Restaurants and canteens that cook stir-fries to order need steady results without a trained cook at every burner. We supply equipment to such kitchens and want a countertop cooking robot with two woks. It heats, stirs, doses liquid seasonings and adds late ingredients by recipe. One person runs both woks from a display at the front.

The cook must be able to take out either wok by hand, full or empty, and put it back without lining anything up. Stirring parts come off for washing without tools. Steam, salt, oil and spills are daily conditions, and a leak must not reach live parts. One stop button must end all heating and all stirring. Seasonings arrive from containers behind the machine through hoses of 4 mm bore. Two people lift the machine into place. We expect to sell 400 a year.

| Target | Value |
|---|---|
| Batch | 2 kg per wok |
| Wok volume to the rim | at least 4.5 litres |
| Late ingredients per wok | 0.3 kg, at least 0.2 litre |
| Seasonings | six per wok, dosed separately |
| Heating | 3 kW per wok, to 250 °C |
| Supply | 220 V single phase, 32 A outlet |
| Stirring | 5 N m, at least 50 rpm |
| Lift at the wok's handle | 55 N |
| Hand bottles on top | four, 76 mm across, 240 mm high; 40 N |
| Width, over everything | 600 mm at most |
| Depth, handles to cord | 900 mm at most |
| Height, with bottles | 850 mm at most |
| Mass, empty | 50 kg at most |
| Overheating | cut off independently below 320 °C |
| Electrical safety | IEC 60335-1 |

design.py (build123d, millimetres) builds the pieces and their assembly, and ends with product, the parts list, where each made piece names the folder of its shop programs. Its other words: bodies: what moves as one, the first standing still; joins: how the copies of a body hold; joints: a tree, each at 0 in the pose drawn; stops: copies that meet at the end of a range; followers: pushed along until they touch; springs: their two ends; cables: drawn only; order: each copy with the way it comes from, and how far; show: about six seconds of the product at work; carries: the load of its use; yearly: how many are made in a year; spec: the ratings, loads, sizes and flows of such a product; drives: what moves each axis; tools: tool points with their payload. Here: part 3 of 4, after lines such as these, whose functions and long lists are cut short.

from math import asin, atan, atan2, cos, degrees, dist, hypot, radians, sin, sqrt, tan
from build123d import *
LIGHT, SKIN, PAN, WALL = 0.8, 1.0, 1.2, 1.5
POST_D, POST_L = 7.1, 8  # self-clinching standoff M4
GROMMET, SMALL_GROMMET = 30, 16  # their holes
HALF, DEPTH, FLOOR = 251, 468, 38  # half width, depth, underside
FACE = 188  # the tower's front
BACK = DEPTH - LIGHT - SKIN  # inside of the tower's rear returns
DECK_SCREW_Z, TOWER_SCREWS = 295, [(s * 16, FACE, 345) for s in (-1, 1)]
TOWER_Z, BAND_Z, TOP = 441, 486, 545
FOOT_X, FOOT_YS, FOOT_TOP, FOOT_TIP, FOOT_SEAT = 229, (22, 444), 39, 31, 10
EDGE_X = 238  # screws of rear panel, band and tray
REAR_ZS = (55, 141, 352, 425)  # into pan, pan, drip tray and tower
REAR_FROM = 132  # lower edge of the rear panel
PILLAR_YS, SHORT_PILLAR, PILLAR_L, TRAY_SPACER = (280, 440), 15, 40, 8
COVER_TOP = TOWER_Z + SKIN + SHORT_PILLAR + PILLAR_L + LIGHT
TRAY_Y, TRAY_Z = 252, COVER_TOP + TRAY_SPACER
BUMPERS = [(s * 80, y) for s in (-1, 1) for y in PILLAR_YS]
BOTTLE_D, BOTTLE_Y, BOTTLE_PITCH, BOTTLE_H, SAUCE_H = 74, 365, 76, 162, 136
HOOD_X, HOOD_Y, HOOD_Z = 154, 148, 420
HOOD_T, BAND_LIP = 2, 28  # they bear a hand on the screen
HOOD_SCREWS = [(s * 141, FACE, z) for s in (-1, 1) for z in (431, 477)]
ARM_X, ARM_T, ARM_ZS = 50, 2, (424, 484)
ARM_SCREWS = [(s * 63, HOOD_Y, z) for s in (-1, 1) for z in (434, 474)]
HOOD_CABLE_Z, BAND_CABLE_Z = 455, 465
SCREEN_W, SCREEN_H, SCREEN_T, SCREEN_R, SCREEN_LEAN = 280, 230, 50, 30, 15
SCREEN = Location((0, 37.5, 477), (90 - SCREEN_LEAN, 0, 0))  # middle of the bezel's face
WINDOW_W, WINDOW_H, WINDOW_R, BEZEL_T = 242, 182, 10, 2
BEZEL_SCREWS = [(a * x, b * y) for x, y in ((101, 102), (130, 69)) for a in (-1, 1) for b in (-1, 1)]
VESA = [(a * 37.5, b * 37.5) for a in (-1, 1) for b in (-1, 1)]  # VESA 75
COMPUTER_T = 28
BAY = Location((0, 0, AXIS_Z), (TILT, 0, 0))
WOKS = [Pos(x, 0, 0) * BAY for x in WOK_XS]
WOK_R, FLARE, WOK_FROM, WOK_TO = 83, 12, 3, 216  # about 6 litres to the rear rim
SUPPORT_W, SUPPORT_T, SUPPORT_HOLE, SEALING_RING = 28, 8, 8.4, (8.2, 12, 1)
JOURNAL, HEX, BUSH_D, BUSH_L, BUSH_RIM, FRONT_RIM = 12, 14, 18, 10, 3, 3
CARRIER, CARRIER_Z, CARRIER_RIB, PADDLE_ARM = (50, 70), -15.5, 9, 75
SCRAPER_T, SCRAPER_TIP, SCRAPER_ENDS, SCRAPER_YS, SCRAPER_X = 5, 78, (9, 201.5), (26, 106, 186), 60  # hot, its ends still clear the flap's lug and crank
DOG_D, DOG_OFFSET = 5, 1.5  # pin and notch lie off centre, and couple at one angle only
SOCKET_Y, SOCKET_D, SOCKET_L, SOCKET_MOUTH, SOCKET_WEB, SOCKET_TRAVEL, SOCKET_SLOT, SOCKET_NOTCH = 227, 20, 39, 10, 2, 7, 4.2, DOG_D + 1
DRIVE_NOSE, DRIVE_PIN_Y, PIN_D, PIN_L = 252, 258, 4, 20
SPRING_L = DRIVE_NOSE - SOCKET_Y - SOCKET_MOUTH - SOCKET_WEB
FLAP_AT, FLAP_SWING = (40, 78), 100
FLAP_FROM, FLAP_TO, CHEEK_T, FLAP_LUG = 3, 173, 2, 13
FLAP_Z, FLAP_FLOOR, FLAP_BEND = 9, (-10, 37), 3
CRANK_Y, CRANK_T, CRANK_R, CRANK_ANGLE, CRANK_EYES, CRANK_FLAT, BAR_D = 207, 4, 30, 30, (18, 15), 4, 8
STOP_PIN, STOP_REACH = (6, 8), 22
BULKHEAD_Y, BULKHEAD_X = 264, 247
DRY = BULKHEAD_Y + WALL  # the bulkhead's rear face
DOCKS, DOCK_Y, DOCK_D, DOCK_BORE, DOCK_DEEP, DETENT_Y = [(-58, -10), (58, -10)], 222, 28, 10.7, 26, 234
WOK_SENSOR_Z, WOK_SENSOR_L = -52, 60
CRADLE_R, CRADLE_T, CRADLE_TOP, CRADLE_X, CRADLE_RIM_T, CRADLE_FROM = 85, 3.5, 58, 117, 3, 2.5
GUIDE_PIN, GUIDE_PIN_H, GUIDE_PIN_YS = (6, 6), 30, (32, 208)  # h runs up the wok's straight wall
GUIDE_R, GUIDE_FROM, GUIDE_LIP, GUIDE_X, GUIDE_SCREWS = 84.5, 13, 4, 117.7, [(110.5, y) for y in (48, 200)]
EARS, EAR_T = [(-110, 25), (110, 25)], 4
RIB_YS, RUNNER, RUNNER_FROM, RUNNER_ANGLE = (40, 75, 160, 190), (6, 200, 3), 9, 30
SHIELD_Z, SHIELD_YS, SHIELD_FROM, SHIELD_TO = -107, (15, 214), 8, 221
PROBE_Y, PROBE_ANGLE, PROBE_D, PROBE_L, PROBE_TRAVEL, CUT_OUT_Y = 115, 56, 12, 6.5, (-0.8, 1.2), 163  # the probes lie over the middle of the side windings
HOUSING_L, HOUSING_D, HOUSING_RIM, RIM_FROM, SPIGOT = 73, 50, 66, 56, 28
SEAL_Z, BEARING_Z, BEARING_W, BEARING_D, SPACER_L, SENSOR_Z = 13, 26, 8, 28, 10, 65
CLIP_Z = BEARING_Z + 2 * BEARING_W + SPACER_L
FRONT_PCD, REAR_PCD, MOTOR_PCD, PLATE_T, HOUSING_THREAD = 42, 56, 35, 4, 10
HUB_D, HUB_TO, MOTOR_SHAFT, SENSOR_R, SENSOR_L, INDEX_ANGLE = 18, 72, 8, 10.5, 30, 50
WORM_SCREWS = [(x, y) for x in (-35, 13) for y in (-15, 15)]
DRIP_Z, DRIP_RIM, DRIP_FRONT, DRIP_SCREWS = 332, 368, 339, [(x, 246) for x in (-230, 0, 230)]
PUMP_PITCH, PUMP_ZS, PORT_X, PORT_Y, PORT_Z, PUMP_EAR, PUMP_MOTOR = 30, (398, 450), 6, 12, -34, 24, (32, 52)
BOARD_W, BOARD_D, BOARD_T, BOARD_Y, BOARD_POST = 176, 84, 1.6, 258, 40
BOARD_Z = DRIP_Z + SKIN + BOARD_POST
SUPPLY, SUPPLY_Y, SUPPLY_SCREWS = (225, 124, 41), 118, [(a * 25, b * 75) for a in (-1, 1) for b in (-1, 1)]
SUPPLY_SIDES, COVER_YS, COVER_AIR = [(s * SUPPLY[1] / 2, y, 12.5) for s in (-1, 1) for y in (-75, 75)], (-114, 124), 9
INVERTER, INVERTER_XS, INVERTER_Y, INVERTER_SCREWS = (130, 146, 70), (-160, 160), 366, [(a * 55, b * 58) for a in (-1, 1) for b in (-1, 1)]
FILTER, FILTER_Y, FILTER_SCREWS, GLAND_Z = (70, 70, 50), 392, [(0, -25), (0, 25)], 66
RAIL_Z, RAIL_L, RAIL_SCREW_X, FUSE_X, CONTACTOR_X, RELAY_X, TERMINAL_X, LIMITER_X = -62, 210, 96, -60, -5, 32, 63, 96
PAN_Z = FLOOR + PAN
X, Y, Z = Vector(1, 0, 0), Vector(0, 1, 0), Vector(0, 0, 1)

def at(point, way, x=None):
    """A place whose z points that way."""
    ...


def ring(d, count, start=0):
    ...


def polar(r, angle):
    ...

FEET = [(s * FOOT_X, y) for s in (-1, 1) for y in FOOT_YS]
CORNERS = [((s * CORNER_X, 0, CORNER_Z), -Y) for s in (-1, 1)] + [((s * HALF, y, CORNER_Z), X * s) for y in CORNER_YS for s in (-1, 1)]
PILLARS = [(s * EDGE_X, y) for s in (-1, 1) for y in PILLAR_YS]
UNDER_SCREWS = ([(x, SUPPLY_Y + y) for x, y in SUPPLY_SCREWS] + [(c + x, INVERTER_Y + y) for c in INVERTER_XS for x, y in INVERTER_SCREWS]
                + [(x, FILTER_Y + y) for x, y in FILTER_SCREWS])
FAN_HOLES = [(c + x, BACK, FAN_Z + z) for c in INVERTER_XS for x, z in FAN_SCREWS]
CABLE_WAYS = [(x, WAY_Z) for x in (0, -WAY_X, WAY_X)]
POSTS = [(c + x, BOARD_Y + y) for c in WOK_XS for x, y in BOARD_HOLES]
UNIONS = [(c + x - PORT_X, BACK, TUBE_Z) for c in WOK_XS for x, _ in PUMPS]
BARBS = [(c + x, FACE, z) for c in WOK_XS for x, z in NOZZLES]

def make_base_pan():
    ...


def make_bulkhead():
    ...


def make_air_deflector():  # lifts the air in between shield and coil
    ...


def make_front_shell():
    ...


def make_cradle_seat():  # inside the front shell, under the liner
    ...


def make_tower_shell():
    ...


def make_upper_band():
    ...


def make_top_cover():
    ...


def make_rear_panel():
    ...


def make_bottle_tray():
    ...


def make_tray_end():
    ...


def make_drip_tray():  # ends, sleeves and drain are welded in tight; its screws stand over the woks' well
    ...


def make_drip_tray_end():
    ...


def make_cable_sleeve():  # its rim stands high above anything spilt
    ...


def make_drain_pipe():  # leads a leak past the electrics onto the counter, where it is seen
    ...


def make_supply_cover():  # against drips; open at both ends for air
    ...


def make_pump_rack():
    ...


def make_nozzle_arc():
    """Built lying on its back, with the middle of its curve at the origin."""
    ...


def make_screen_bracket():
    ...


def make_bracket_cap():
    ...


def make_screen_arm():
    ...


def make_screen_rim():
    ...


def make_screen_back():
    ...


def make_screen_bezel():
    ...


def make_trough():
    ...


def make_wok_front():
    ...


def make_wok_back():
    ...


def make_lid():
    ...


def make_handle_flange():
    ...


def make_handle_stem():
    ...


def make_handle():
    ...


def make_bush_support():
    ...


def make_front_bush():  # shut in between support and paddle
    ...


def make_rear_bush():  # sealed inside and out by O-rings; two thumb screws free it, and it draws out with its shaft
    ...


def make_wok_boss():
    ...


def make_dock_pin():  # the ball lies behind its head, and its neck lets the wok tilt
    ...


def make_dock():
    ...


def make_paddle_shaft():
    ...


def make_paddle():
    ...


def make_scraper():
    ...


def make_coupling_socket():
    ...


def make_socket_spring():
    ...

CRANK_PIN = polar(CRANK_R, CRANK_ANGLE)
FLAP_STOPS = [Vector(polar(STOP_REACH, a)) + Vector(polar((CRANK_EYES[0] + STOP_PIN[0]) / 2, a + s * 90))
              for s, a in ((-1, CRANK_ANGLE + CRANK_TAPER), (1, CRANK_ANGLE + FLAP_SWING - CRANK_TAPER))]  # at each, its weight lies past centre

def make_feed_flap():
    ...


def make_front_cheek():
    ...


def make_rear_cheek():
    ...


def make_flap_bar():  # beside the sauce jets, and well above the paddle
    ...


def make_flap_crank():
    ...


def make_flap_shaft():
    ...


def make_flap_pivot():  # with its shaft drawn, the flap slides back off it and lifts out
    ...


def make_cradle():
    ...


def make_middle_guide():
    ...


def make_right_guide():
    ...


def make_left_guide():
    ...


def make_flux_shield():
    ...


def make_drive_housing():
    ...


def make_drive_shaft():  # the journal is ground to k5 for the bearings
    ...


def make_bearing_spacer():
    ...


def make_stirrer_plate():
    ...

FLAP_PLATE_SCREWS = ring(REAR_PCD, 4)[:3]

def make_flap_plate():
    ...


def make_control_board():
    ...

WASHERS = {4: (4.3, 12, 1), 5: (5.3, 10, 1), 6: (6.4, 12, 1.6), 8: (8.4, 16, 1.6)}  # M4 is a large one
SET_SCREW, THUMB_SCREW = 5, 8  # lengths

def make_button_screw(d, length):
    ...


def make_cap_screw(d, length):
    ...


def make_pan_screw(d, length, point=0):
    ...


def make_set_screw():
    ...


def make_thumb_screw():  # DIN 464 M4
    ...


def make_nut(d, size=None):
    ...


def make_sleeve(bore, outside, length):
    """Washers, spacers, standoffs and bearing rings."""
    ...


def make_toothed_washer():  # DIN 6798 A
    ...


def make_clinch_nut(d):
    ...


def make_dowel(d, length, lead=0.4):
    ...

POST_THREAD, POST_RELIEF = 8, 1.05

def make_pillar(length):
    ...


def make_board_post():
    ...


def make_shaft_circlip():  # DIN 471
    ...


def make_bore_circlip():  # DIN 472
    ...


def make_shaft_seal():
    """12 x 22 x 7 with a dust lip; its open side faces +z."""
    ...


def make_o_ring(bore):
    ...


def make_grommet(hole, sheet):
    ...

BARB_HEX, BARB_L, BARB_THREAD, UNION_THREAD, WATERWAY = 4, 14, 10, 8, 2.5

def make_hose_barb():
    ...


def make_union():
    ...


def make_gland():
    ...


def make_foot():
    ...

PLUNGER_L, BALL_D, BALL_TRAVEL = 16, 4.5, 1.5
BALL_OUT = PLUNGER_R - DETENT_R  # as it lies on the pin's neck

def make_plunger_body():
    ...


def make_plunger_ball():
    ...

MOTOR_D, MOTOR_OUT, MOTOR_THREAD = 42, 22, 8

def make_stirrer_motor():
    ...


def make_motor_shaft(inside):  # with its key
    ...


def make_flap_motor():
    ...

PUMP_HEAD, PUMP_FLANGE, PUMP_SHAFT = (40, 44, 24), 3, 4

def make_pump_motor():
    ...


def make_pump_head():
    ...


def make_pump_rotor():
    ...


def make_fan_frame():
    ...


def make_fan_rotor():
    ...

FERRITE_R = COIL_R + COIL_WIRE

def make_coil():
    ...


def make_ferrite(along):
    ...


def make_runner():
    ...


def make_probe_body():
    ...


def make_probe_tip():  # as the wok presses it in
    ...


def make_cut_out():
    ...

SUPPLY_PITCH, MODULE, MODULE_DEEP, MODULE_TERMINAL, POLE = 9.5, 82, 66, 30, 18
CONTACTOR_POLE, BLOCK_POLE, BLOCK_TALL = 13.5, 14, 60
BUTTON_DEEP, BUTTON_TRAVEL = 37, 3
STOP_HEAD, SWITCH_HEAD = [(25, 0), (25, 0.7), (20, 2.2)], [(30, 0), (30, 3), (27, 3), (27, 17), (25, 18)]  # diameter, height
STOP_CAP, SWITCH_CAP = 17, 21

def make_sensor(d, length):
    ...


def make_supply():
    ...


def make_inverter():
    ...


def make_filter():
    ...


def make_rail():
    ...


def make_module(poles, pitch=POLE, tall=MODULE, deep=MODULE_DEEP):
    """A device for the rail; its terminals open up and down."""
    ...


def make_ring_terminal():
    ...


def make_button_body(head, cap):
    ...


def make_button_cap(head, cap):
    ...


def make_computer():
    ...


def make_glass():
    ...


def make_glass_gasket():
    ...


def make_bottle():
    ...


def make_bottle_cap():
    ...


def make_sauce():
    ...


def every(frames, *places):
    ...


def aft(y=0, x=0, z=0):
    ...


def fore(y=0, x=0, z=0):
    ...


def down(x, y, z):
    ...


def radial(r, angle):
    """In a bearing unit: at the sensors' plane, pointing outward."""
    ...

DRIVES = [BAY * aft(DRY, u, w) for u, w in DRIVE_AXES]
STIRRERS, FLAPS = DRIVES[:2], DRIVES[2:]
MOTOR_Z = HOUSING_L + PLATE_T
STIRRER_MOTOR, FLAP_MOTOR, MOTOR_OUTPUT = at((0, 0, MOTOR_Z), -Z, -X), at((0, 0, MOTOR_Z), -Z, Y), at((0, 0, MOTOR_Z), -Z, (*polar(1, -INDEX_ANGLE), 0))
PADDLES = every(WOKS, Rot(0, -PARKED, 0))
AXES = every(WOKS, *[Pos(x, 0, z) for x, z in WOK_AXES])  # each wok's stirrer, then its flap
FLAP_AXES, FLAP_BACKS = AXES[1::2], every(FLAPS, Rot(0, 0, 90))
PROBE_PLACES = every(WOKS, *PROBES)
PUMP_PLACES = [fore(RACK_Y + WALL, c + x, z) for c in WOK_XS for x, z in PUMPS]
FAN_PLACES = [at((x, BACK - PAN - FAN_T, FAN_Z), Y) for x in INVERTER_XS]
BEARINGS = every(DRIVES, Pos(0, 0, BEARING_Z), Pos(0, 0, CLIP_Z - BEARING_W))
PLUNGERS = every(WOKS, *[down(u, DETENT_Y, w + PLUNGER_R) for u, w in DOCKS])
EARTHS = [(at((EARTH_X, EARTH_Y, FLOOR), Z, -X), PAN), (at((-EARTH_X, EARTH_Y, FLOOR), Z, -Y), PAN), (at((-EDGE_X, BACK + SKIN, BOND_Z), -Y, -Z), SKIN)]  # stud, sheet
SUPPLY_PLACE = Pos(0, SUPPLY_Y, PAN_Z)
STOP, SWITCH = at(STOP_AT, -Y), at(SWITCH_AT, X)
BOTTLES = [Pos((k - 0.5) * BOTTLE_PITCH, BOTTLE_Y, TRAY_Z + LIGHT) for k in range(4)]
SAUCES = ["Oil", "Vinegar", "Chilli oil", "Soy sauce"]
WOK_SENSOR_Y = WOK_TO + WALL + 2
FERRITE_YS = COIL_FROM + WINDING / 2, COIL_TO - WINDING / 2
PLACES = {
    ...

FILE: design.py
    "Rear cheek": every(FLAP_AXES, fore(FLAP_TO + CHEEK_T)),
    "Flap bar": every(FLAP_AXES, aft(0, *CRANK_PIN)),
    "Flap crank": every(FLAP_AXES, fore(CRANK_Y + CRANK_T)),
    "Flap shaft": every(FLAP_AXES, aft()),
    "Flap pivot": every(FLAP_AXES, aft()),
    "Stop pin": every(FLAP_AXES, *[fore(WOK_TO, p.X, p.Y) for p in FLAP_STOPS]),
    # wok seats and heaters
    "Left guide": WOKS[:1],
    "Middle guide": WOKS[:1],
    "Right guide": WOKS[1:],
    "Guide screw": every(WOKS, *[Pos(s * x, y, CRADLE_TOP + PAN) for s in (-1, 1) for x, y in GUIDE_SCREWS]),
    "Dock": every(WOKS, *[aft(0, u, w) for u, w in DOCKS]),
    "Dock washer": every(WOKS, *[aft(DRY, u, w) for u, w in DOCKS]),
    "Dock screw": every(WOKS, *[aft(DRY + WASHERS[8][2], u, w) for u, w in DOCKS]),
    "Plunger body": PLUNGERS,
    "Plunger ball": PLUNGERS,
    "Plunger nut": every(WOKS, *[Pos(u, DETENT_Y, w + DOCK_D / 2) for u, w in DOCKS]),
    "Runner": every(WOKS, *[Rot(0, s * RUNNER_ANGLE, 0) * Pos(0, RUNNER_FROM, -WOK_R) for s in (-1, 1)]),
    "Wok sensor": every(WOKS, aft(WOK_SENSOR_Y, 0, WOK_SENSOR_Z)),
    "Wok sensor nut": every(WOKS, fore(BULKHEAD_Y, 0, WOK_SENSOR_Z), aft(DRY, 0, WOK_SENSOR_Z)),
    "Cradle screw": every(WOKS, *[fore(BULKHEAD_Y - EAR_T, u, w) for u, w in EARS]),
    "End ferrite": every(WOKS, *[Pos(0, y, 0) * Rot(0, a, 0) for y in FERRITE_YS for a in (-30, -10, 10, 30)]),
    "Side ferrite": every(WOKS, *[Pos(0, PROBE_Y + y, 0) * Rot(0, s * PROBE_ANGLE, 0) for y in (-15, 15) for s in (-1, 1)]),
    "Thermal cut-out": every(WOKS, down(0, CUT_OUT_Y, -FERRITE_R)),
    "Shield screw": every(WOKS, *[down(0, y, SHIELD_Z - SKIN) for y in SHIELD_YS]),
    # bearing units
    "Bearing inner ring": BEARINGS,
    "Bearing outer ring": BEARINGS,
    "Bearing spacer": every(DRIVES, Pos(0, 0, BEARING_Z + BEARING_W)),
    "Shaft circlip": every(DRIVES, Pos(0, 0, BEARING_Z - 1)),
    "Bore circlip": every(DRIVES, Pos(0, 0, CLIP_Z)),
    "Shaft seal": every(DRIVES, down(0, 0, SEAL_Z + 7)),
    "Index magnet": every(STIRRERS, radial(HUB_D / 2 - 3, INDEX_ANGLE)),
    "Set screw": every(DRIVES, radial(MOTOR_SHAFT / 2 + SET_SCREW, -INDEX_ANGLE)),
    "Housing screw": every(DRIVES, *[down(*p, -WALL) for p in ring(FRONT_PCD, 4, 45)]),
    "Hall switch": every(STIRRERS, radial(SENSOR_R, INDEX_ANGLE)),
    "Hall switch nut": every(STIRRERS, radial(HOUSING_RIM / 2, INDEX_ANGLE)),
    "Stirrer plate": every(STIRRERS, Pos(0, 0, HOUSING_L)),
    "Stirrer plate screw": every(STIRRERS, *[Pos(*p, MOTOR_Z) for p in ring(REAR_PCD, 4)]),
    "Stirrer motor": every(STIRRERS, STIRRER_MOTOR),
    "Stirrer motor shaft": every(STIRRERS, MOTOR_OUTPUT),
    "Stirrer motor screw": every(STIRRERS, *[down(*p, HOUSING_L) for p in ring(MOTOR_PCD, 4, 45)]),
    "Coupling socket": every(AXES, aft(SOCKET_Y)),
    "Socket spring": every(AXES, aft(DRIVE_NOSE - SPRING_L)),
    "Drive pin": every(AXES, at((-PIN_L / 2, DRIVE_PIN_Y, 0), X)),
    "Flap plate": every(FLAP_BACKS, Pos(0, 0, HOUSING_L)),
    "Flap plate screw": every(FLAP_BACKS, *[Pos(*p, MOTOR_Z) for p in FLAP_PLATE_SCREWS]),
    "Flap motor": every(FLAP_BACKS, FLAP_MOTOR),
    "Flap motor shaft": every(FLAPS, MOTOR_OUTPUT),
    "Flap motor screw": every(FLAP_BACKS, *[down(y, x, HOUSING_L) for x, y in WORM_SCREWS]),
    # dosing
    "Pump screw": every(PUMP_PLACES, *[Pos(*p, WALL) for p in ring(2 * PUMP_EAR, 2, 45)]),
    "Inlet union": [at(p, Y) for p in UNIONS],
    "Union nut": [fore(y - SKIN, x, z) for x, y, z in UNIONS],
    "Hose barb": [aft(y + SKIN, x, z) for x, y, z in BARBS],
    "Drip tray nut": [fore(BACK - SKIN, s * EDGE_X, REAR_ZS[2]) for s in (-1, 1)] + [aft(y + 2 * SKIN, x, z) for x, y, z in TOWER_SCREWS],
    "Drip tray screw": [Pos(*p, DRIP_Z + SKIN) for p in DRIP_SCREWS],
    "Board stud": [Pos(*p, DRIP_Z) for p in POSTS],
    "Board post": [Pos(*p, DRIP_Z + SKIN) for p in POSTS],
    "Board screw": [Pos(*p, BOARD_Z + BOARD_T) for p in POSTS],
    # chassis and shells
    "Foot": [Pos(*p, FLOOR) for p in FEET],
    "Foot washer": [down(*p, FLOOR - FOOT_SEAT) for p in FEET],
    "Foot screw": [down(*p, FLOOR - FOOT_SEAT - WASHERS[6][2]) for p in FEET],
    "Corner nut": [Pos(*p, PAN_Z) for p in FEET] + [at(Vector(p) - way * (SKIN + PAN), -way) for p, way in CORNERS],
    "Corner washer": [at(p, way) for p, way in CORNERS],
    "Corner screw": [at(Vector(p) + way * WASHERS[6][2], way) for p, way in CORNERS],
    "Pan nut": [fore(BACK - PAN, s * EDGE_X, z) for s in (-1, 1) for z in REAR_ZS[:2]],
    "Bulkhead nut": (every(WOKS, *[aft(DRY, u, w) for u, w in EARS]) + [BAY * fore(BULKHEAD_Y, s * RAIL_SCREW_X, RAIL_Z) for s in (-1, 1)]
                     + [down(*p, DRIP_Z - WALL) for p in DRIP_SCREWS]),
    "Bulkhead grommet": [BAY * aft(DRY, u, w) for u, w in CABLE_WAYS],
    "Tower nut": [fore(BACK, s * EDGE_X, REAR_ZS[3]) for s in (-1, 1)] + [down(*p, TOWER_Z - SKIN) for p in PILLARS],

    "Rear screw": [aft(DEPTH if z > REAR_FROM else DEPTH - LIGHT, s * EDGE_X, z) for z in REAR_ZS for s in (-1, 1)],
    "Tower screw": [fore(y, x, z) for x, y, z in TOWER_SCREWS],
    "Deck screw": [fore(FACE - SKIN, 0, DECK_SCREW_Z)],
    "Short pillar": [Pos(*p, TOWER_Z + SKIN) for p in PILLARS],
    "Pillar": [Pos(*p, TOWER_Z + SKIN + SHORT_PILLAR) for p in PILLARS],
    "Tray spacer": [Pos(*p, COVER_TOP) for p in PILLARS],
    "Tray bumper": [Pos(*p, COVER_TOP) for p in BUMPERS],
    "Tray screw": [Pos(*p, TRAY_Z + LIGHT) for p in PILLARS],
    # screen
    "Bezel standoff": [SCREEN * Pos(*p, -SCREEN_T) for p in BEZEL_SCREWS],
    "Bezel post": [SCREEN * Pos(*p, POST_L - SCREEN_T) for p in BEZEL_SCREWS],
    "Bezel screw": [SCREEN * Pos(*p, 0) for p in BEZEL_SCREWS],
    "Computer screw": [SCREEN * down(*p, -SCREEN_T - ARM_T) for p in VESA],
    "Arm nut": [fore(y - ARM_T, x, z) for x, y, z in ARM_SCREWS],
    "Arm screw": [aft(y + HOOD_T, x, z) for x, y, z in ARM_SCREWS],
    "Bracket nut": [fore(y - HOOD_T, x, z) for x, y, z in HOOD_SCREWS],
    "Bracket screw": [aft(y + SKIN, x, z) for x, y, z in HOOD_SCREWS],
    "Screen grommet": [SCREEN * down(0, 0, -SCREEN_T), fore(FACE, 0, BAND_CABLE_Z)],
    "Bracket grommet": [fore(HOOD_Y, 0, HOOD_CABLE_Z)],
    # electrics
    "Power supply": [SUPPLY_PLACE],
    "Supply cover": [SUPPLY_PLACE],
    "Cover screw": [SUPPLY_PLACE * at(p, (p[0], 0, 0)) * Pos(0, 0, LIGHT) for p in SUPPLY_SIDES],
    "Inverter": [Pos(x, INVERTER_Y, PAN_Z) for x in INVERTER_XS],
    "Mains filter": [Pos(0, FILTER_Y, PAN_Z)],
    "Floor screw": [down(*p, FLOOR) for p in UNDER_SCREWS],
    "Fan frame": FAN_PLACES,
    "Fan rotor": FAN_PLACES,
    "Fan screw": [at(p, Y) for p in FAN_HOLES],
    "Cord gland": [aft(BACK, 0, GLAND_Z)],
    "Gland nut": [fore(BACK - PAN, 0, GLAND_Z)],
    "Earth stud": [stud for stud, _ in EARTHS],
    **{name: [stud * Pos(0, 0, sheet + z) for stud, sheet in EARTHS] for z, name in enumerate(("Earth washer", "Earth terminal", "Earth nut"))},
    "Mounting rail": [BAY * aft(DRY, 0, RAIL_Z)],
    "Rail screw": [BAY * aft(DRY + 1, s * RAIL_SCREW_X, RAIL_Z) for s in (-1, 1)],
    "Fuse holder": [BAY * aft(DRY, FUSE_X, RAIL_Z)],
    "Contactor": [BAY * aft(DRY, CONTACTOR_X, RAIL_Z)],
    "Motor relay": [BAY * aft(DRY, RELAY_X, RAIL_Z)],
    "Terminal block": [BAY * aft(DRY, TERMINAL_X, RAIL_Z)],
    "Temperature limiter": [BAY * aft(DRY, s * LIMITER_X, RAIL_Z) for s in (-1, 1)],
    "Stop button body": [STOP],
    "Stop button cap": [STOP],
    "Stop button nut": [STOP * down(0, 0, -SKIN)],
    "Mains switch body": [SWITCH],
    "Mains switch cap": [SWITCH],
    "Mains switch nut": [SWITCH * down(0, 0, -SKIN)],
    "Bottle": BOTTLES,
    "Bottle cap": every(BOTTLES, Pos(0, 0, BOTTLE_H)),
    **{sauce: [place] for sauce, place in zip(SAUCES, BOTTLES)},
}


def placed(name, piece):
    return [place * piece for place in PLACES[name]]


if __name__ == "__main__":
    assembly = Compound(children=[
        *placed("Base pan", make_base_pan()),  # Base pan
        *placed("Bulkhead", make_bulkhead()),  # Bulkhead
        *placed("Air deflector", make_air_deflector()),  # Air deflector
        *placed("Front shell", make_front_shell()),  # Front shell
        *placed("Cradle seat", make_cradle_seat()),  # Cradle seat
        *placed("Tower shell", make_tower_shell()),  # Tower shell
        *placed("Upper band", make_upper_band()),  # Upper band
        *placed("Top cover", make_top_cover()),  # Top cover
        *placed("Rear panel", make_rear_panel()),  # Rear panel
        *placed("Bottle tray", make_bottle_tray()),  # Bottle tray
        *placed("Tray end", make_tray_end()),  # Tray end
        *placed("Drip tray", make_drip_tray()),  # Drip tray
        *placed("Drip tray end", make_drip_tray_end()),  # Drip tray end
        *placed("Cable sleeve", make_cable_sleeve()),  # Cable sleeve
        *placed("Drain pipe", make_drain_pipe()),  # Drain pipe
        *placed("Supply cover", make_supply_cover()),  # Supply cover
        *placed("Pump rack", make_pump_rack()),  # Pump rack
        *placed("Nozzle arc", make_nozzle_arc()),  # Nozzle arc
        *placed("Control board", make_control_board()),  # Control board
        *placed("Screen bracket", make_screen_bracket()),  # Screen bracket
        *placed("Bracket cap", make_bracket_cap()),  # Bracket cap
        *placed("Screen arm", make_screen_arm()),  # Screen arm
        *placed("Screen rim", make_screen_rim()),  # Screen rim
        *placed("Screen back", make_screen_back()),  # Screen back
        *placed("Screen bezel", make_screen_bezel()),  # Screen bezel
        *placed("Trough", make_trough()),  # Trough
        *placed("Wok front", make_wok_front()),  # Wok front
        *placed("Wok back", make_wok_back()),  # Wok back
        *placed("Lid", make_lid()),  # Lid
        *placed("Handle", make_handle()),  # Handle
        *placed("Handle stem", make_handle_stem()),  # Handle stem
        *placed("Handle flange", make_handle_flange()),  # Handle flange
        *placed("Bush support", make_bush_support()),  # Bush support
        *placed("Front bush", make_front_bush()),  # Front bush
        *placed("Rear bush", make_rear_bush()),  # Rear bush
        *placed("Wok boss", make_wok_boss()),  # Wok boss
        *placed("Dock pin", make_dock_pin()),  # Dock pin
        *placed("Paddle shaft", make_paddle_shaft()),  # Paddle shaft
        *placed("Paddle", make_paddle()),  # Paddle
        *placed("Scraper", make_scraper()),  # Scraper
        *placed("Dock", make_dock()),  # Dock
        *placed("Cradle", make_cradle()),  # Cradle
        *placed("Left guide", make_left_guide()),  # Left guide
        *placed("Middle guide", make_middle_guide()),  # Middle guide
        *placed("Right guide", make_right_guide()),  # Right guide
        *placed("Flux shield", make_flux_shield()),  # Flux shield
        *placed("Drive housing", make_drive_housing()),  # Drive housing
        *placed("Drive shaft", make_drive_shaft()),  # Drive shaft
        *placed("Bearing spacer", make_bearing_spacer()),  # Bearing spacer
        *placed("Stirrer plate", make_stirrer_plate()),  # Stirrer plate
        *placed("Flap plate", make_flap_plate()),  # Flap plate
        *placed("Coupling socket", make_coupling_socket()),  # Coupling socket
        *placed("Socket spring", make_socket_spring()),  # Socket spring
        *placed("Feed flap", make_feed_flap()),  # Feed flap
        *placed("Front cheek", make_front_cheek()),  # Front cheek
        *placed("Rear cheek", make_rear_cheek()),  # Rear cheek
        *placed("Flap bar", make_flap_bar()),  # Flap bar
        *placed("Flap crank", make_flap_crank()),  # Flap crank
        *placed("Flap shaft", make_flap_shaft()),  # Flap shaft
        *placed("Flap pivot", make_flap_pivot()),  # Flap pivot
        *placed("Stirrer motor", make_stirrer_motor()),  # Stirrer motor
        *placed("Stirrer motor shaft", make_motor_shaft(19)),  # Stirrer motor shaft
        *placed("Flap motor", make_flap_motor()),  # Flap motor
        *placed("Flap motor shaft", make_motor_shaft(33)),  # Flap motor shaft
        *placed("Bearing inner ring", make_sleeve(JOURNAL, 17.1, BEARING_W)),  # Bearing inner ring
        *placed("Bearing outer ring", make_sleeve(17.7, BEARING_D, BEARING_W)),  # Bearing outer ring
        *placed("Shaft circlip", make_shaft_circlip()),  # Shaft circlip
        *placed("Bore circlip", make_bore_circlip()),  # Bore circlip
        *placed("Shaft seal", make_shaft_seal()),  # Shaft seal
        *placed("O-ring", make_o_ring(9)),  # O-ring
        *placed("Boss O-ring", make_o_ring(17.5)),  # Boss O-ring
        *placed("Index magnet", make_dowel(6, 3, 0.2)),  # Index magnet
        *placed("Hall switch", make_sensor(8, SENSOR_L)),  # Hall switch
        *placed("Wok sensor", make_sensor(12, WOK_SENSOR_L)),  # Wok sensor
        *placed("Plunger body", make_plunger_body()),  # Plunger body
        *placed("Plunger ball", make_plunger_ball()),  # Plunger ball
        *placed("Induction coil", make_coil()),  # Induction coil
        *placed("End ferrite", make_ferrite(True)),  # End ferrite
        *placed("Side ferrite", make_ferrite(False)),  # Side ferrite
        *placed("Runner", make_runner()),  # Runner
        *placed("Probe body", make_probe_body()),  # Probe body
        *placed("Probe tip", make_probe_tip()),  # Probe tip
        *placed("Thermal cut-out", make_cut_out()),  # Thermal cut-out
        *placed("Pump motor", make_pump_motor()),  # Pump motor
        *placed("Pump head", make_pump_head()),  # Pump head
        *placed("Pump rotor", make_pump_rotor()),  # Pump rotor
        *placed("Inlet union", make_union()),  # Inlet union
        *placed("Hose barb", make_hose_barb()),  # Hose barb
        *placed("Touch computer", make_computer()),  # Touch computer
        *placed("Touch glass", make_glass()),  # Touch glass
        *placed("Glass gasket", make_glass_gasket()),  # Glass gasket
        *placed("Power supply", make_supply()),  # Power supply
        *placed("Inverter", make_inverter()),  # Inverter
        *placed("Mains filter", make_filter()),  # Mains filter
        *placed("Fan frame", make_fan_frame()),  # Fan frame
        *placed("Fan rotor", make_fan_rotor()),  # Fan rotor
        *placed("Cord gland", make_gland()),  # Cord gland
        *placed("Gland nut", make_nut(25, (32, 6))),  # Gland nut
        *placed("Mounting rail", make_rail()),  # Mounting rail
        *placed("Fuse holder", make_module(3)),  # Fuse holder
        *placed("Contactor", make_module(4, CONTACTOR_POLE)),  # Contactor
        *placed("Motor relay", make_module(1)),  # Motor relay
        *placed("Terminal block", make_module(3, BLOCK_POLE, BLOCK_TALL, 48)),  # Terminal block
        *placed("Temperature limiter", make_module(1, POLE, BLOCK_TALL, 58)),  # Temperature limiter
        *placed("Earth terminal", make_ring_terminal()),  # Earth terminal
        *placed("Stop button body", make_button_body(STOP_HEAD, STOP_CAP)),  # Stop button body
        *placed("Stop button cap", make_button_cap(STOP_HEAD, STOP_CAP)),  # Stop button cap
        *placed("Stop button nut", make_nut(22, (25, 3))),  # Stop button nut
        *placed("Mains switch body", make_button_body(SWITCH_HEAD, SWITCH_CAP)),  # Mains switch body
        *placed("Mains switch cap", make_button_cap(SWITCH_HEAD, SWITCH_CAP)),  # Mains switch cap
        *placed("Mains switch nut", make_nut(22, (25, 3))),  # Mains switch nut
        *placed("Bulkhead grommet", make_grommet(GROMMET, WALL)),  # Bulkhead grommet
        *placed("Screen grommet", make_grommet(SMALL_GROMMET, SKIN)),  # Screen grommet
        *placed("Bracket grommet", make_grommet(SMALL_GROMMET, HOOD_T)),  # Bracket grommet
        *placed("Foot", make_foot()),  # Foot
        *placed("Tray bumper", make_dowel(19, TRAY_SPACER, 0.8)),  # Tray bumper
        *placed("Handle screw", make_button_screw(5, 12)),  # Handle screw
        *placed("Support screw", make_button_screw(8, 12)),  # Support screw
        *placed("Bush screw", make_thumb_screw()),  # Bush screw
        *placed("Scraper screw", make_button_screw(4, 8)),  # Scraper screw
        *placed("Housing screw", make_button_screw(4, 10)),  # Housing screw
        *placed("Stirrer motor screw", make_button_screw(4, 10)),  # Stirrer motor screw
        *placed("Flap motor screw", make_button_screw(4, 8)),  # Flap motor screw
        *placed("Pump screw", make_button_screw(3, 6)),  # Pump screw
        *placed("Board screw", make_button_screw(3, 6)),  # Board screw
        *placed("Drip tray screw", make_button_screw(4, 6)),  # Drip tray screw
        *placed("Foot screw", make_button_screw(6, 20)),  # Foot screw
        *placed("Corner screw", make_button_screw(6, 8)),  # Corner screw
        *placed("Rear screw", make_button_screw(4, 6)),  # Rear screw
        *placed("Tower screw", make_button_screw(4, 6)),  # Tower screw
        *placed("Cover screw", make_button_screw(4, 6)),  # Cover screw
        *placed("Tray screw", make_button_screw(4, 16)),  # Tray screw
        *placed("Bezel screw", make_button_screw(4, 8)),  # Bezel screw
        *placed("Computer screw", make_button_screw(4, 12)),  # Computer screw
        *placed("Arm screw", make_button_screw(4, 6)),  # Arm screw
        *placed("Bracket screw", make_button_screw(4, 6)),  # Bracket screw
        *placed("Rail screw", make_button_screw(4, 6)),  # Rail screw
        *placed("Stirrer plate screw", make_cap_screw(4, 12)),  # Stirrer plate screw
        *placed("Flap plate screw", make_cap_screw(4, 12)),  # Flap plate screw
        *placed("Dock screw", make_cap_screw(8, 16)),  # Dock screw
        *placed("Cradle screw", make_pan_screw(4, 8)),  # Cradle screw
        *placed("Floor screw", make_pan_screw(4, 5)),  # Floor screw
        *placed("Shield screw", make_pan_screw(4.2, 13, 1)),  # Shield screw
        *placed("Guide screw", make_pan_screw(4.2, 13, 1)),  # Guide screw
        *placed("Fan screw", make_pan_screw(4.8, 9.5, 1)),  # Fan screw
        *placed("Deck screw", make_pan_screw(3.5, 9.5, 1)),  # Deck screw
        *placed("Set screw", make_set_screw()),  # Set screw
        *placed("Support dowel", make_dowel(PIN_D, 12)),  # Support dowel
        *placed("Dog pin", make_dowel(DOG_D, PIN_L)),  # Dog pin
        *placed("Drive pin", make_dowel(PIN_D, PIN_L)),  # Drive pin
        *placed("Guide pin", make_dowel(*GUIDE_PIN)),  # Guide pin
        *placed("Stop pin", make_dowel(*STOP_PIN)),  # Stop pin
        *placed("Earth stud", make_dowel(5, 10, 0.1)),  # Earth stud
        *placed("Board stud", make_dowel(3, 6, 0.1)),  # Board stud
        *placed("Plunger nut", make_nut(8)),  # Plunger nut
        *placed("Earth nut", make_nut(5)),  # Earth nut
        *placed("Hall switch nut", make_nut(8)),  # Hall switch nut
        *placed("Union nut", make_nut(8)),  # Union nut
        *placed("Wok sensor nut", make_nut(12)),  # Wok sensor nut
        *placed("Corner nut", make_clinch_nut(6)),  # Corner nut
        *placed("Pan nut", make_clinch_nut(4)),  # Pan nut
        *placed("Bulkhead nut", make_clinch_nut(4)),  # Bulkhead nut
        *placed("Drip tray nut", make_clinch_nut(4)),  # Drip tray nut
        *placed("Tower nut", make_clinch_nut(4)),  # Tower nut
        *placed("Arm nut", make_clinch_nut(4)),  # Arm nut
        *placed("Bracket nut", make_clinch_nut(4)),  # Bracket nut
        *placed("Board post", make_board_post()),  # Board post
        *placed("Bezel standoff", make_sleeve(4, POST_D, POST_L)),  # Bezel standoff
        *placed("Scraper standoff", make_sleeve(4, POST_D, POST_L)),  # Scraper standoff
        *placed("Bezel post", make_pillar(PILLAR_L)),  # Bezel post
        *placed("Pillar", make_pillar(PILLAR_L)),  # Pillar
        *placed("Short pillar", make_pillar(SHORT_PILLAR)),  # Short pillar
        *placed("Sealing ring", make_sleeve(*SEALING_RING)),  # Sealing ring
        *placed("Tray spacer", make_sleeve(4.3, 10, TRAY_SPACER)),  # Tray spacer
        *placed("Foot washer", make_sleeve(*WASHERS[6])),  # Foot washer
        *placed("Corner washer", make_sleeve(*WASHERS[6])),  # Corner washer
        *placed("Dock washer", make_sleeve(*WASHERS[8])),  # Dock washer
        *placed("Scraper washer", make_sleeve(*WASHERS[4])),  # Scraper washer
        *placed("Earth washer", make_toothed_washer()),  # Earth washer
        *placed("Bottle", make_bottle()),  # Bottle
        *placed("Bottle cap", make_bottle_cap()),  # Bottle cap
        *placed("Oil", make_sauce()),  # Oil
        *placed("Vinegar", make_sauce()),  # Vinegar
        *placed("Chilli oil", make_sauce()),  # Chilli oil
        *placed("Soy sauce", make_sauce()),  # Soy sauce
    ])


# ---- Pieces
STEEL, WOK_STEEL, SHAFT_STEEL = "stainless steel 304", "stainless steel 430", "stainless steel 303"
LIGHT_ALLOY, SHEET_ALLOY = "aluminium 6061-T6", "aluminium 5052-H32"


def thread(male, d, pitch, start, end):
    return {"male": male, "d": d, "pitch": pitch, "from": list(start), "to": list(end)}


def tapped_m4(points, z0, z1):
    return [thread(False, 4, 0.7, (*p, z0), (*p, z1)) for p in points]


def made(names, material, finish="stainless steel"):
    return {name: {"folder": name.lower().replace(" ", "_"), "material": material, "finish": finish} for name in names.split(", ")}


def standard(names, size, finish="stainless steel"):
    return {name: {"bought": size, "finish": finish} for name in names.split(", ")}


def clinched(names, size):
    """Self-clinching parts in the grade for stainless sheet, which is harder than the sheet."""
    return {name: {**piece, "material": "hardened stainless steel A286"} for name, piece in standard(names, size).items()}


def unit(bought, material, finish, grams, *threads, **more):
    return {"bought": bought, "material": material, "finish": finish, "grams": grams, **({"threads": list(threads)} if threads else {}), **more}


STIRRER_UNIT = "brushless planetary gear motor 42 mm, 24 V 60 W, 3000 rpm, 50:1, 6 N m, keyed shaft, with Hall sensors and driver"
FLAP_UNIT = "self-locking worm gear motor 58 x 40 with Hall encoder and socket, 24 V 0.6 A, 10 rpm, 3.5 N m, keyed shaft"
PUMP_UNIT = "peristaltic pump with gear motor 24 V 0.4 A, 300 rpm, three rollers, food-grade tube 4 x 6"
PLUNGER_UNIT = "ball plunger M8 x 16, slot, stainless, 15 to 30 N"
FAN_UNIT = "axial fan 80 x 80 x 25, 24 V 2.4 W, 64 m3/h"
PROBE_UNIT = "sprung contact temperature probe for cookers, 12 x 6.5, Pt1000 to 400 C, sealed tip, 2 mm stroke, 2 N"
COMPUTER_UNIT = "open-frame touch computer 10.4 inch behind a cover glass 236 x 177, 24 V 12 W, RS-485, VESA 75"
BOTTLE_UNIT = "squeeze bottle with stepped cap and 500 ml of sauce"
GLAND_UNIT = "nylon cord gland M25 x 1.5 for a 16 mm cord, with strain relief, IP68"
STOP_UNIT, SWITCH_UNIT = "stainless stop button 22 mm, latching, flush, 24 V 5 A", "stainless push switch 22 mm, latching, raised guard, 250 V 5 A"
PIECES = {
    **made("Base pan, Bulkhead, Air deflector, Front shell, Tower shell, Upper band, Top cover, Rear panel, Bottle tray, Tray end, Drip tray, Pump rack, Screen bracket, Bracket cap, "
           "Screen arm, Screen rim, Screen back, Screen bezel, Lid, Handle stem, Handle flange, Bush support, Wok boss, Dock pin, Paddle shaft, Paddle, Socket spring, "
           "Feed flap, Front cheek, Rear cheek, Flap bar, Flap crank, Flap shaft, Flap pivot, Left guide, Middle guide, Right guide, Cradle seat, Drip tray end, Cable sleeve, "
           "Drain pipe", STEEL),
    **made("Trough, Wok front, Wok back", WOK_STEEL),
    **made("Drive shaft, Coupling socket", SHAFT_STEEL),
    **made("Drive housing, Bearing spacer, Stirrer plate, Flap plate", LIGHT_ALLOY, "aluminium"),
    **made("Dock", LIGHT_ALLOY, "dark grey anodised aluminium"),
    **made("Flux shield, Supply cover", SHEET_ALLOY, "aluminium"),
    **made("Front bush, Rear bush, Scraper", "PTFE", "white plastic"),
    **made("Nozzle arc", "PPSU", "black plastic"),
    **made("Handle", "bakelite", "black plastic"),
    **made("Cradle", "PPS-GF40", "black plastic"),
    **made("Control board", "FR4", "green plastic"),
    "Stirrer motor": unit(STIRRER_UNIT, "steel", "black paint", 760, *tapped_m4(ring(MOTOR_PCD, 4, 45), 0, -MOTOR_THREAD)),
    "Stirrer motor shaft": unit(STIRRER_UNIT, "steel", "steel", 16),
    "Flap motor": unit(FLAP_UNIT, "zinc alloy", "zinc steel", 400, *tapped_m4(WORM_SCREWS, 0, -6)),
    "Flap motor shaft": unit(FLAP_UNIT, "steel", "steel", 22),
    "Pump motor": unit(PUMP_UNIT, "steel", "nickel", 125, *[thread(False, 3, 0.5, (*p, 0), (*p, -PUMP_FLANGE)) for p in ring(2 * PUMP_EAR, 2, 45)]),
    "Pump head": unit(PUMP_UNIT, "PC", "clear", 23),
    "Pump rotor": unit(PUMP_UNIT, "acetal (POM)", "blue plastic", 7),
    "Plunger body": unit(PLUNGER_UNIT, STEEL, "stainless steel", 4.8, thread(True, 8, 1.25, (0, 0, -PLUNGER_L), (0, 0, 0))),
    "Plunger ball": unit(PLUNGER_UNIT, "hardened steel", "chrome", 0.4),
    "Shaft circlip": unit("shaft circlip DIN 471 12 x 1, groove 11.5 x 1.1", "spring steel", "blackened steel", 0.5, flexible=True),
    "Bore circlip": unit("bore circlip DIN 472 28 x 1.2, groove 29.4 x 1.3", "spring steel", "blackened steel", 1.8, flexible=True),
    "Shaft seal": unit("rotary shaft seal 12 x 22 x 7, type AS, FKM", "rubber FKM", "brown rubber", 4.1),
    "Hall switch": unit("Hall switch M8 x 1 x 30, 24 V, NPN", STEEL, "stainless steel", 12, thread(True, 8, 1, (0, 0, 0), (0, 0, SENSOR_L - 2))),
    "Wok sensor": unit("inductive switch M12 x 1 x 60, 4 mm, 24 V, NPN, to 230 C", STEEL, "stainless steel", 35, thread(True, 12, 1, (0, 0, 0), (0, 0, WOK_SENSOR_L - 2))),
    "Induction coil": unit("concave litz wire induction coil, 10 turns, 220 V 3000 W, class H", "copper", "copper", 330),
    "End ferrite": unit("ferrite tile 60 x 15 x 5, curved across", "ferrite", "dark grey", 22),
    "Side ferrite": unit("ferrite tile 60 x 15 x 5, curved along", "ferrite", "dark grey", 22),
    "Runner": unit("alumina ceramic wear strip 200 x 6 x 3, ends bevelled", "ceramic", "white", 14),
    "Probe body": unit(PROBE_UNIT, "ceramic", "white", 2),
    "Probe tip": unit(PROBE_UNIT, "aluminium", "aluminium", 0.4),
    "Temperature limiter": unit("rail safety temperature limiter for Pt1000, opens at 290 C, reset by hand, supply 24 V DC, contact 2 A", "PA6", "light grey plastic", 70),
    "Thermal cut-out": unit("ceramic bimetal disc thermal cut-out, 180 C, opens when hot, 10 A", "ceramic", "white", 5),
    "Inlet union": unit("bulkhead hose union M8 x 1, hose 4 mm, stainless 316", "stainless steel 316", "stainless steel", 8, thread(True, 8, 1, (0, 0, 0), (0, 0, -UNION_THREAD))),
    "Hose barb": unit("bulkhead hose barb M5 x 10, hose 4 mm, stainless 316", "stainless steel 316", "stainless steel", 4, thread(True, 5, 0.8, (0, 0, 0), (0, 0, -BARB_THREAD))),
    "Touch computer": unit(COMPUTER_UNIT, "aluminium", "black plastic", 720, *tapped_m4(VESA, SKIN - SCREEN_T, -BEZEL_T - COMPUTER_T)),
    "Touch glass": unit(COMPUTER_UNIT, "glass", "#d2dcfa plastic", 150),
    "Glass gasket": unit(COMPUTER_UNIT, "silicone", "black rubber", 9),
    "Power supply": unit("enclosed power supply 24 V 600 W, 25 A, 225 x 124 x 41, with fan, 220 V", "aluminium", "aluminium", 950, *tapped_m4(SUPPLY_SCREWS, 0, 4.5),
                         *[thread(False, 4, 0.7, (x, y, z), (x * (1 - 6 / abs(x)), y, z)) for x, y, z in SUPPLY_SIDES]),
    "Inverter": unit("induction inverter module 220 V 3000 W, with heat sink; RS-485, sensor inputs and fan output isolated from the mains, reinforced",
                     "aluminium", "aluminium", 850, *tapped_m4(INVERTER_SCREWS, 0, 6)),
    "Mains filter": unit("mains filter 250 V 40 A with screw terminals", "steel", "tin", 330, *tapped_m4(FILTER_SCREWS, 0, 6)),
    "Fan frame": unit(FAN_UNIT, "PBT-GF30", "black plastic", 44),
    "Fan rotor": unit(FAN_UNIT, "PBT-GF30", "dark grey plastic", 30),
    "Cord gland": unit(GLAND_UNIT, "PA6", "black plastic", 19, thread(True, 25, 1.5, (0, 0, 0), (0, 0, -9))),
    "Gland nut": unit(GLAND_UNIT, "PA6", "black plastic", 2.8, thread(False, 25, 1.5, (0, 0, 0), (0, 0, 6))),
    "Mounting rail": unit("DIN rail 35 x 7.5, EN 60715, 210 long", "zinc steel", "zinc steel", 68),
    "Fuse holder": unit("rail fuse holder, three poles fed by a comb bar, 250 V, with fuses 6 A, 16 A and 16 A", "PA6", "light grey plastic", 170),
    "Contactor": unit("rail contactor, four poles 40 A, coil 24 V DC", "PA6", "light grey plastic", 300),
    "Motor relay": unit("rail power relay, 32 A at 24 V DC, coil 24 V DC with diode", "PA6", "light grey plastic", 130),
    "Terminal block": unit("rail distribution block for 24 V, three potentials, 32 A, the middle one fused 4 A", "PA6", "grey plastic", 70),
    "Earth terminal": unit("insulated ring terminal M5 for up to 6 mm2", "copper", "yellow plastic", 1.6),
    "Earth washer": unit("toothed lock washer DIN 6798 A M5, stainless", STEEL, "stainless steel", 0.3),
    "Stop button body": unit(STOP_UNIT, STEEL, "chrome", 29, thread(True, 22, 1, (0, 0, 0), (0, 0, -16))),
    "Stop button cap": unit(STOP_UNIT, STEEL, "stainless steel", 4.8),
    "Stop button nut": unit(STOP_UNIT, "brass", "nickel", 5, thread(False, 22, 1, (0, 0, 0), (0, 0, 3))),
    "Mains switch body": unit(SWITCH_UNIT, STEEL, "chrome", 65, thread(True, 22, 1, (0, 0, 0), (0, 0, -16))),
    "Mains switch cap": unit(SWITCH_UNIT, STEEL, "stainless steel", 7),
    "Mains switch nut": unit(SWITCH_UNIT, "brass", "nickel", 5, thread(False, 22, 1, (0, 0, 0), (0, 0, 3))),
    "Bulkhead grommet": unit("rubber grommet for a 30 mm hole, 30 x 24, 1.5 mm panel", "rubber", "black rubber", 4.3, flexible=True),
    "Screen grommet": unit("rubber grommet for a 16 mm hole, 16 x 12, 1 mm panel", "rubber", "black rubber", 1.3, flexible=True),
    "Bracket grommet": unit("rubber grommet for a 16 mm hole, 16 x 12, 2 mm panel", "rubber", "black rubber", 1.44, flexible=True),
    "Foot": unit("rubber foot 39 x 38, screw hole M6", "rubber", "black rubber", 40),
    "Tray bumper": unit("self-adhesive rubber bumper 19 x 8", "rubber", "black rubber", 2.6),
    **{name: unit(f"male-female hexagon standoff M4 x {length} + 8, 7 across flats, brass", "brass", "brass", grams, thread(True, 4, 0.7, (0, 0, -POST_RELIEF), (0, 0, -POST_THREAD)),
                  *tapped_m4([(0, 0)], length, length - POST_THREAD))
       for name, length, grams in (("Pillar", PILLAR_L, 14.43), ("Short pillar", SHORT_PILLAR, 5.41), ("Bezel post", PILLAR_L, 14.43))},
    "Board post": unit("hexagon standoff M3 x 40, female-female, 5.5 across flats, brass", "brass", "brass", 8.16, thread(False, 3, 0.5, (0, 0, 0), (0, 0, POST_THREAD)),
                       thread(False, 3, 0.5, (0, 0, BOARD_POST), (0, 0, BOARD_POST - POST_THREAD))),
    "Sealing ring": unit("flat sealing ring DIN 7603 8 x 12 x 1, copper, for M8", "copper", "copper", 0.5),
    "Bush screw": unit("knurled thumb screw M4 x 8, with collar, head 16 x 9.5", SHAFT_STEEL, "stainless steel", 8.4, thread(True, 4, 0.7, (0, 0, 0), (0, 0, -THUMB_SCREW))),
    "Scraper washer": unit("large washer ISO7093 M4, 12 x 1, stainless", STEEL, "stainless steel", 0.8),
    **{name: unit(f"unthreaded weld pin ISO 13918 UT {d} x {length}, stainless", STEEL, "stainless steel", grams)
       for name, (d, length), grams in (("Guide pin", GUIDE_PIN, 1.3), ("Stop pin", STOP_PIN, 1.8))},
    **{name: unit(f"centre-grooved pin ISO 8742 {d} x {PIN_L}, hard-drawn stainless", SHAFT_STEEL, "stainless steel", grams)
       for name, d, grams in (("Dog pin", DOG_D, 3), ("Drive pin", PIN_D, 2))},
    "Support dowel": unit("parallel pin ISO 2338 4 x 12, stainless A2", STEEL, "stainless steel", 1.2),
    "Tray spacer": unit("round spacer M4 x 8, plain, outside 10, stainless", STEEL, "chrome", 4),
    "Bottle": unit(BOTTLE_UNIT, "LDPE", "clear", 40, prop=True),
    "Bottle cap": unit(BOTTLE_UNIT, "PP", "#f0f0f8 plastic", 15, prop=True),
    **{name: unit(BOTTLE_UNIT, "liquid", colour, 480, prop=True)
       for name, colour in (("Oil", "#d2b414 plastic"), ("Vinegar", "clear"), ("Chilli oil", "#e8740c plastic"), ("Soy sauce", "#1c100c plastic"))},
    **standard("Bearing inner ring, Bearing outer ring", "BEARING 6001"),
    "O-ring": {"bought": "ORING 9x2", "material": "rubber FKM", "finish": "brown rubber"},
    "Boss O-ring": {"bought": "ORING 17.5x2", "material": "rubber FKM", "finish": "brown rubber"},
    **standard("Index magnet", "MAGNET 6x3", "nickel"),
    **standard("Pump screw, Board screw", "ISO7380 M3x6"),
    **standard("Drip tray screw, Rear screw, Tower screw, Cover screw, Arm screw, Bracket screw, Rail screw", "ISO7380 M4x6"),
    **standard("Flap motor screw, Bezel screw, Scraper screw", "ISO7380 M4x8"),
    **standard("Housing screw, Stirrer motor screw", "ISO7380 M4x10"),
    **standard("Computer screw", "ISO7380 M4x12"),
    **standard("Tray screw", "ISO7380 M4x16"),
    **standard("Handle screw", "ISO7380 M5x12"),
    **standard("Corner screw", "ISO7380 M6x8"),
    **standard("Foot screw", "ISO7380 M6x20"),
    **standard("Support screw", "ISO7380 M8x12"),
    **standard("Stirrer plate screw, Flap plate screw", "ISO4762 M4x12"),
    **standard("Dock screw", "ISO4762 M8x16"),
    **standard("Cradle screw", "ISO7045 M4x8"),
    **standard("Floor screw", "ISO7045 M4x5"),
    **standard("Deck screw", "TAPPING 3.5x9.5"),
    **standard("Shield screw, Guide screw", "TAPPING 4.2x13"),
    **standard("Fan screw", "TAPPING 4.8x9.5"),
    **standard("Set screw", "ISO4026 M5x5"),
    **clinched("Earth stud", "STUD M5x10"),
    **clinched("Board stud", "STUD M3x6"),
    **standard("Plunger nut", "ISO4035 M8"),
    **standard("Earth nut", "ISO4032 M5"),
    **standard("Hall switch nut, Union nut", "ISO4035 M8x1"),
    **standard("Wok sensor nut", "ISO4035 M12x1"),
    **clinched("Corner nut", "CLINCH M6"),
    **clinched("Pan nut, Bulkhead nut, Drip tray nut, Tower nut, Arm nut, Bracket nut", "CLINCH M4"),
    **clinched("Bezel standoff, Scraper standoff", "STANDOFF M4x8"),
    **standard("Foot washer, Corner washer", "ISO7089 M6"),
    **standard("Dock washer", "ISO7089 M8"),
}
PIECES["Drive housing"]["threads"] = [thread(False, 8, 1, (*polar(HOUSING_RIM / 2, a), SENSOR_Z), (*polar(15, a), SENSOR_Z)) for a in (-INDEX_ANGLE, INDEX_ANGLE)]


# ---- Copies by name: share (k, n) is the k-th of n equal shares of them
ALL, SIDES, UNITS = (0, 1), [(0, 2), (1, 2)], [(k, 4) for k in range(4)]


def numbers(name, share=ALL):
    count = len(PLACES[name]) // share[1]
    return range(share[0] * count, (share[0] + 1) * count)


def copies(names, share=ALL):
    return [f"{name}-{k + 1}" for name in names.split(", ") for k in numbers(name, share)]


def joined(names, host, how):
    hosts = len(PLACES[host])
    return [[copy, f"{host}-{k + 1}", how] for k in range(hosts) for copy in copies(names, (k, hosts))]


def spot(frame, *point):
    return [round(v, 3) for v in (frame * Pos(*point)).position]


def heading(frame, way):
    return [round(v, 6) + 0.0 for v in (Location((0, 0, 0), frame.orientation) * Pos(way)).position]


# ---- Mechanism
REARWARD, FORWARD = heading(BAY, Y), heading(BAY, -Y)
WOK_OUT = 260
SPINDLE = "Drive shaft, Bearing inner ring, Bearing spacer, Shaft circlip, Set screw"
bodies, joints, stops, followers, springs, drives, tools = {"frame": ["Base pan-1"]}, [], [], [], [], [], []


def joint(name, kind, on, members, point, axis, **more):
    bodies[name] = members
    joints.append({"name": name, "type": kind, "on": on, "moves": name, "at": point, "axis": axis, **more})

for k, side in enumerate(("left", "right")):
    n, half, frame, middle = k + 1, SIDES[k], WOKS[k], spot(WOKS[k], 0, 0, 0)
    wok, paddle, stirrer, flap, feeder = [f"{side} {word}" for word in ("wok", "paddle", "stirrer", "flap", "flap drive")]
    pin, pivot = f"Dock pin-{2 * n}", spot(FLAP_AXES[k], 0, 0, 0)
    joint(wok, "slide", "frame", copies("Trough, Wok front, Wok back, Lid, Handle, Handle stem, Handle flange, Handle screw, Bush support, Support screw, Sealing ring, Support dowel, "
                                        "Front bush, Rear bush, Bush screw, Wok boss, Boss O-ring, Dock pin, Guide pin, Stop pin, Flap pivot", half),
          middle, FORWARD, range=[0, WOK_OUT], comes_out=True, holds_by=[f"Plunger ball-{2 * n}", pin])  # it passes the guides' step only when the hand carries it
    joint(paddle, "hinge", wok, copies("Paddle shaft, Paddle, Scraper, Scraper standoff, Scraper washer, Scraper screw", half) + copies("O-ring, Dog pin", UNITS[2 * k]), middle, REARWARD)
    joint(flap, "hinge", wok, copies("Feed flap, Front cheek, Rear cheek, Flap bar, Flap crank, Flap shaft", half) + copies("O-ring, Dog pin", UNITS[2 * k + 1]),
          pivot, FORWARD, range=[0, FLAP_SWING])
    joint(stirrer, "hinge", "frame", copies(SPINDLE, UNITS[k]) + copies("Stirrer motor shaft, Index magnet", half) + copies("Drive pin", UNITS[2 * k]), spot(frame, 0, DRY, 0), REARWARD)
    joint(feeder, "hinge", "frame", copies(SPINDLE, UNITS[k + 2]) + copies("Flap motor shaft", half) + copies("Drive pin", UNITS[2 * k + 1]),
          spot(FLAP_AXES[k], 0, DRY, 0), FORWARD, range=[0, FLAP_SWING])
    for m, socket, drive, driven in ((2 * n - 1, f"{side} socket", stirrer, paddle), (2 * n, f"{side} flap socket", feeder, flap)):
        axis = AXES[m - 1]
        joint(socket, "slide", drive, copies("Coupling socket, Socket spring", UNITS[m - 1]), spot(axis, 0, DRIVE_PIN_Y, 0), REARWARD, range=[0, SOCKET_TRAVEL])
        stops += [{"joint": socket, "at": end, "between": [f"Coupling socket-{m}", f"Drive pin-{m}"]} for end in (0, SOCKET_TRAVEL)]
        followers += [{"joint": driven, "between": [f"Dog pin-{m}", f"Coupling socket-{m}"], "pushed": True}]
        springs += [{"copy": f"Socket spring-{m}", "from": [socket, spot(axis, 0, DRIVE_NOSE - SPRING_L, 0)], "to": [drive, spot(axis, 0, DRIVE_NOSE, 0)]}]
        joint(f"probe {m}", "slide", "frame", [f"Probe tip-{m}"], spot(PROBE_PLACES[m - 1], 0, 0, 0), heading(PROBE_PLACES[m - 1], Z), range=list(PROBE_TRAVEL))
        followers += [{"joint": f"probe {m}", "between": [f"Probe tip-{m}", f"Trough-{n}", f"Wok back-{n}"], "toward": 1}]
    stops += [{"joint": wok, "at": 0, "between": [pin, f"Dock-{2 * n}"]}]
    stops += [{"joint": flap, "at": end, "between": [f"Flap crank-{n}", stop]} for end, stop in zip((0, FLAP_SWING), copies("Stop pin", half))]
    drives += [{"joint": stirrer, "by": copies("Stirrer motor, Stirrer motor shaft", half), "rated": 6, "peak": 10, "speed": 360},
               {"joint": feeder, "by": copies("Flap motor, Flap motor shaft", half), "rated": 3.5, "peak": 5, "speed": 60}]
    tools += [{"on": f"Scraper-{n}", "at": spot(PADDLES[k], SCRAPER_TIP, SCRAPER_YS[1], CARRIER_Z - SCRAPER_T), "payload_kg": 2},
              {"on": f"Feed flap-{n}", "at": spot(FLAP_AXES[k], sum(FLAP_FLOOR) / 2, (FLAP_FROM + FLAP_TO) / 2, FLAP_Z + 10), "payload_kg": 0.3}]
for n, place in enumerate(PLUNGERS, 1):
    joint(f"detent {n}", "slide", "frame", [f"Plunger ball-{n}"], spot(place, 0, 0, 0), heading(BAY, Z), range=[round(end - BALL_TRAVEL + BALL_OUT, 2) for end in (0, BALL_TRAVEL)])
    followers.append({"joint": f"detent {n}", "between": [f"Plunger ball-{n}", f"Dock pin-{n}"], "toward": -1})
for n, place in enumerate(PUMP_PLACES, 1):
    joint(f"pump {n}", "hinge", "frame", [f"Pump rotor-{n}"], spot(place, 0, 0, 0), [0, 1, 0])
    drives.append({"joint": f"pump {n}", "by": [f"Pump motor-{n}", f"Pump rotor-{n}"], "rated": 0.1, "peak": 0.3, "speed": 1800})
for name, place in (("Stop button", STOP), ("Mains switch", SWITCH)):
    joint(name.lower(), "slide", "frame", [f"{name} cap-1"], spot(place, 0, 0, 0), heading(place, -Z), range=[0, BUTTON_TRAVEL])

# Set screws, and the screws of scrapers, supports, handles, docks and motors, go in with food-grade thread lock; the hose barbs with PTFE tape.
joins = [
    *joined("Bulkhead", "Base pan", "weld"), *joined("Air deflector", "Bulkhead", "weld"), *joined("Tray end", "Bottle tray", "weld"), *joined("Bracket cap", "Screen bracket", "weld"), *joined("Screen rim", "Screen back", "weld"),
    *joined("Wok front, Wok back", "Trough", "weld"), *joined("Wok boss, Dock pin, Stop pin", "Wok back", "weld"), *joined("Guide pin", "Trough", "weld"),
    *joined("Handle flange, Support dowel, Flap pivot", "Wok front", "weld"), *joined("Handle stem", "Handle flange", "weld"),
    *joined("Front cheek, Rear cheek", "Feed flap", "weld"), *joined("Rear cheek, Flap crank", "Flap bar", "weld"),
    *joined("Drip tray end, Cable sleeve, Drain pipe, Pump rack", "Drip tray", "weld"), *joined("Cradle seat", "Front shell", "weld"),
    *[[f"Earth stud-{n}", host, "press"] for n, host in enumerate(("Base pan-1", "Base pan-1", "Tower shell-1"), 1)],
    *joined("Corner nut, Pan nut", "Base pan", "press"), *joined("Bulkhead nut", "Bulkhead", "press"), *joined("Scraper standoff", "Paddle", "press"),
    *joined("Drip tray nut, Board stud", "Drip tray", "press"), *joined("Tower nut", "Tower shell", "press"), *joined("Arm nut", "Screen arm", "press"),
    *joined("Bracket nut", "Screen bracket", "press"), *joined("Bezel standoff", "Screen back", "press"),
    *joined("Front bush", "Bush support", "press"), *joined("Bearing inner ring", "Drive shaft", "press"), *joined("Shaft seal", "Drive housing", "press"),
    *[[f"Dog pin-{2 * n + j - 1}", f"{shaft}-{n}", "press"] for j, shaft in enumerate(("Paddle shaft", "Flap shaft")) for n in (1, 2)],
    *[[f"Drive pin-{2 * n + j - 1}", f"Drive shaft-{n + 2 * j}", "press"] for j in (0, 1) for n in (1, 2)], *[[f"Index magnet-{n}", f"Drive shaft-{n}", "glue"] for n in (1, 2)],
    *joined("Induction coil, Probe body, Runner", "Cradle", "glue"), *joined("End ferrite, Side ferrite, Thermal cut-out", "Induction coil", "glue"),  # food-safe silicone cement, good to 250 C
    *joined("Cradle", "Bulkhead", "glue"), *joined("Cradle seat", "Cradle", "glue"),  # beds of silicone sealant, as under the guides
    *[[f"{name} guide-1", f"Cradle-{n}", "glue"] for name, n in (("Left", 1), ("Middle", 1), ("Middle", 2), ("Right", 2))],
    *joined("Fuse holder, Contactor, Motor relay, Terminal block, Temperature limiter", "Mounting rail", "snap"),
    *joined("Bulkhead grommet", "Bulkhead", "snap"), *joined("Bracket grommet", "Screen bracket", "snap"),
    ["Screen grommet-1", "Screen back-1", "snap"], ["Screen grommet-2", "Upper band-1", "snap"],
    *joined("Tray bumper", "Top cover", "glue"), *joined("Lid", "Trough", "rests"), *joined("Bottle", "Bottle tray", "rests"),
]


# ---- Order of assembly
def fit(names, share=ALL, way=Z, travel=30):
    """One name after the other, each copy from that way in its own frame."""
    steps = []
    for name in names.split(", "):
        ways = {}
        for k in numbers(name, share):
            ways.setdefault(tuple(heading(PLACES[name][k], way)), []).append(f"{name}-{k + 1}")
        steps += [{"put": members, "from": list(side), "travel": travel} for side, members in ways.items()]
    return steps


def first(names, share=ALL):
    return [{"put": copies(names, share)}]


def bring(members, way, travel):
    return [{"put": members, "from": list(way), "travel": travel}]


def group(name, steps, way, travel):
    return [{"group": name, "steps": steps}, *bring(["@" + name], way, travel)]


def drive_unit(k):
    share, side, kind = UNITS[k], SIDES[k % 2], "Stirrer" if k < 2 else "Flap"
    rings = "Bearing inner ring, Bearing outer ring"
    magnet, switch = [fit(names, side) if k < 2 else [] for names in ("Index magnet", "Hall switch, Hall switch nut")]
    spindle = [*first("Drive shaft", share), *magnet, *bring(copies(rings, (2 * k + 1, 8)), FORWARD, 70), *fit("Bearing spacer", share, -Z, 70),
               *bring(copies(rings, (2 * k, 8)), FORWARD, 60), *fit("Shaft circlip", share, -Z, 50)]
    motor = [*first(f"{kind} motor, {kind} motor shaft", side), *fit(f"{kind} plate", side, -Z), *fit(f"{kind} motor screw", side)]
    return group(f"drive {k + 1}", [*first("Drive housing", share), *group(f"spindle {k + 1}", spindle, REARWARD, 100), *fit("Bore circlip", share), *fit("Shaft seal", share, Z, 50),
                                    *group(f"motor {k + 1}", motor, REARWARD, 40), *fit(f"{kind} plate screw", side, travel=130), *fit("Set screw", share),
                                    *switch], REARWARD, 30) + fit("Housing screw", share)


def heater(side):
    probes = [step for k in numbers("Probe body", side) for step in bring(copies("Probe body, Probe tip", UNITS[k]), heading(PROBE_PLACES[k], -Z), 30)]
    steps = [*first("Cradle", side), *fit("Runner", side), *probes, *fit("Induction coil, End ferrite, Side ferrite", side, -Z, 90), *fit("Thermal cut-out", side),
             *fit("Flux shield", side, -Z, 70), *fit("Shield screw", side)]
    return group(f"heater {side[0] + 1}", steps, FORWARD, 280) + fit("Cradle screw", side)


def shaft_group(name, side, k):
    return group(f"shaft {k + 1}", [*first(name, side), *fit("O-ring", UNITS[k]), *fit("Rear bush", UNITS[k], -Z), *fit("Dog pin", UNITS[k])], REARWARD, 260)
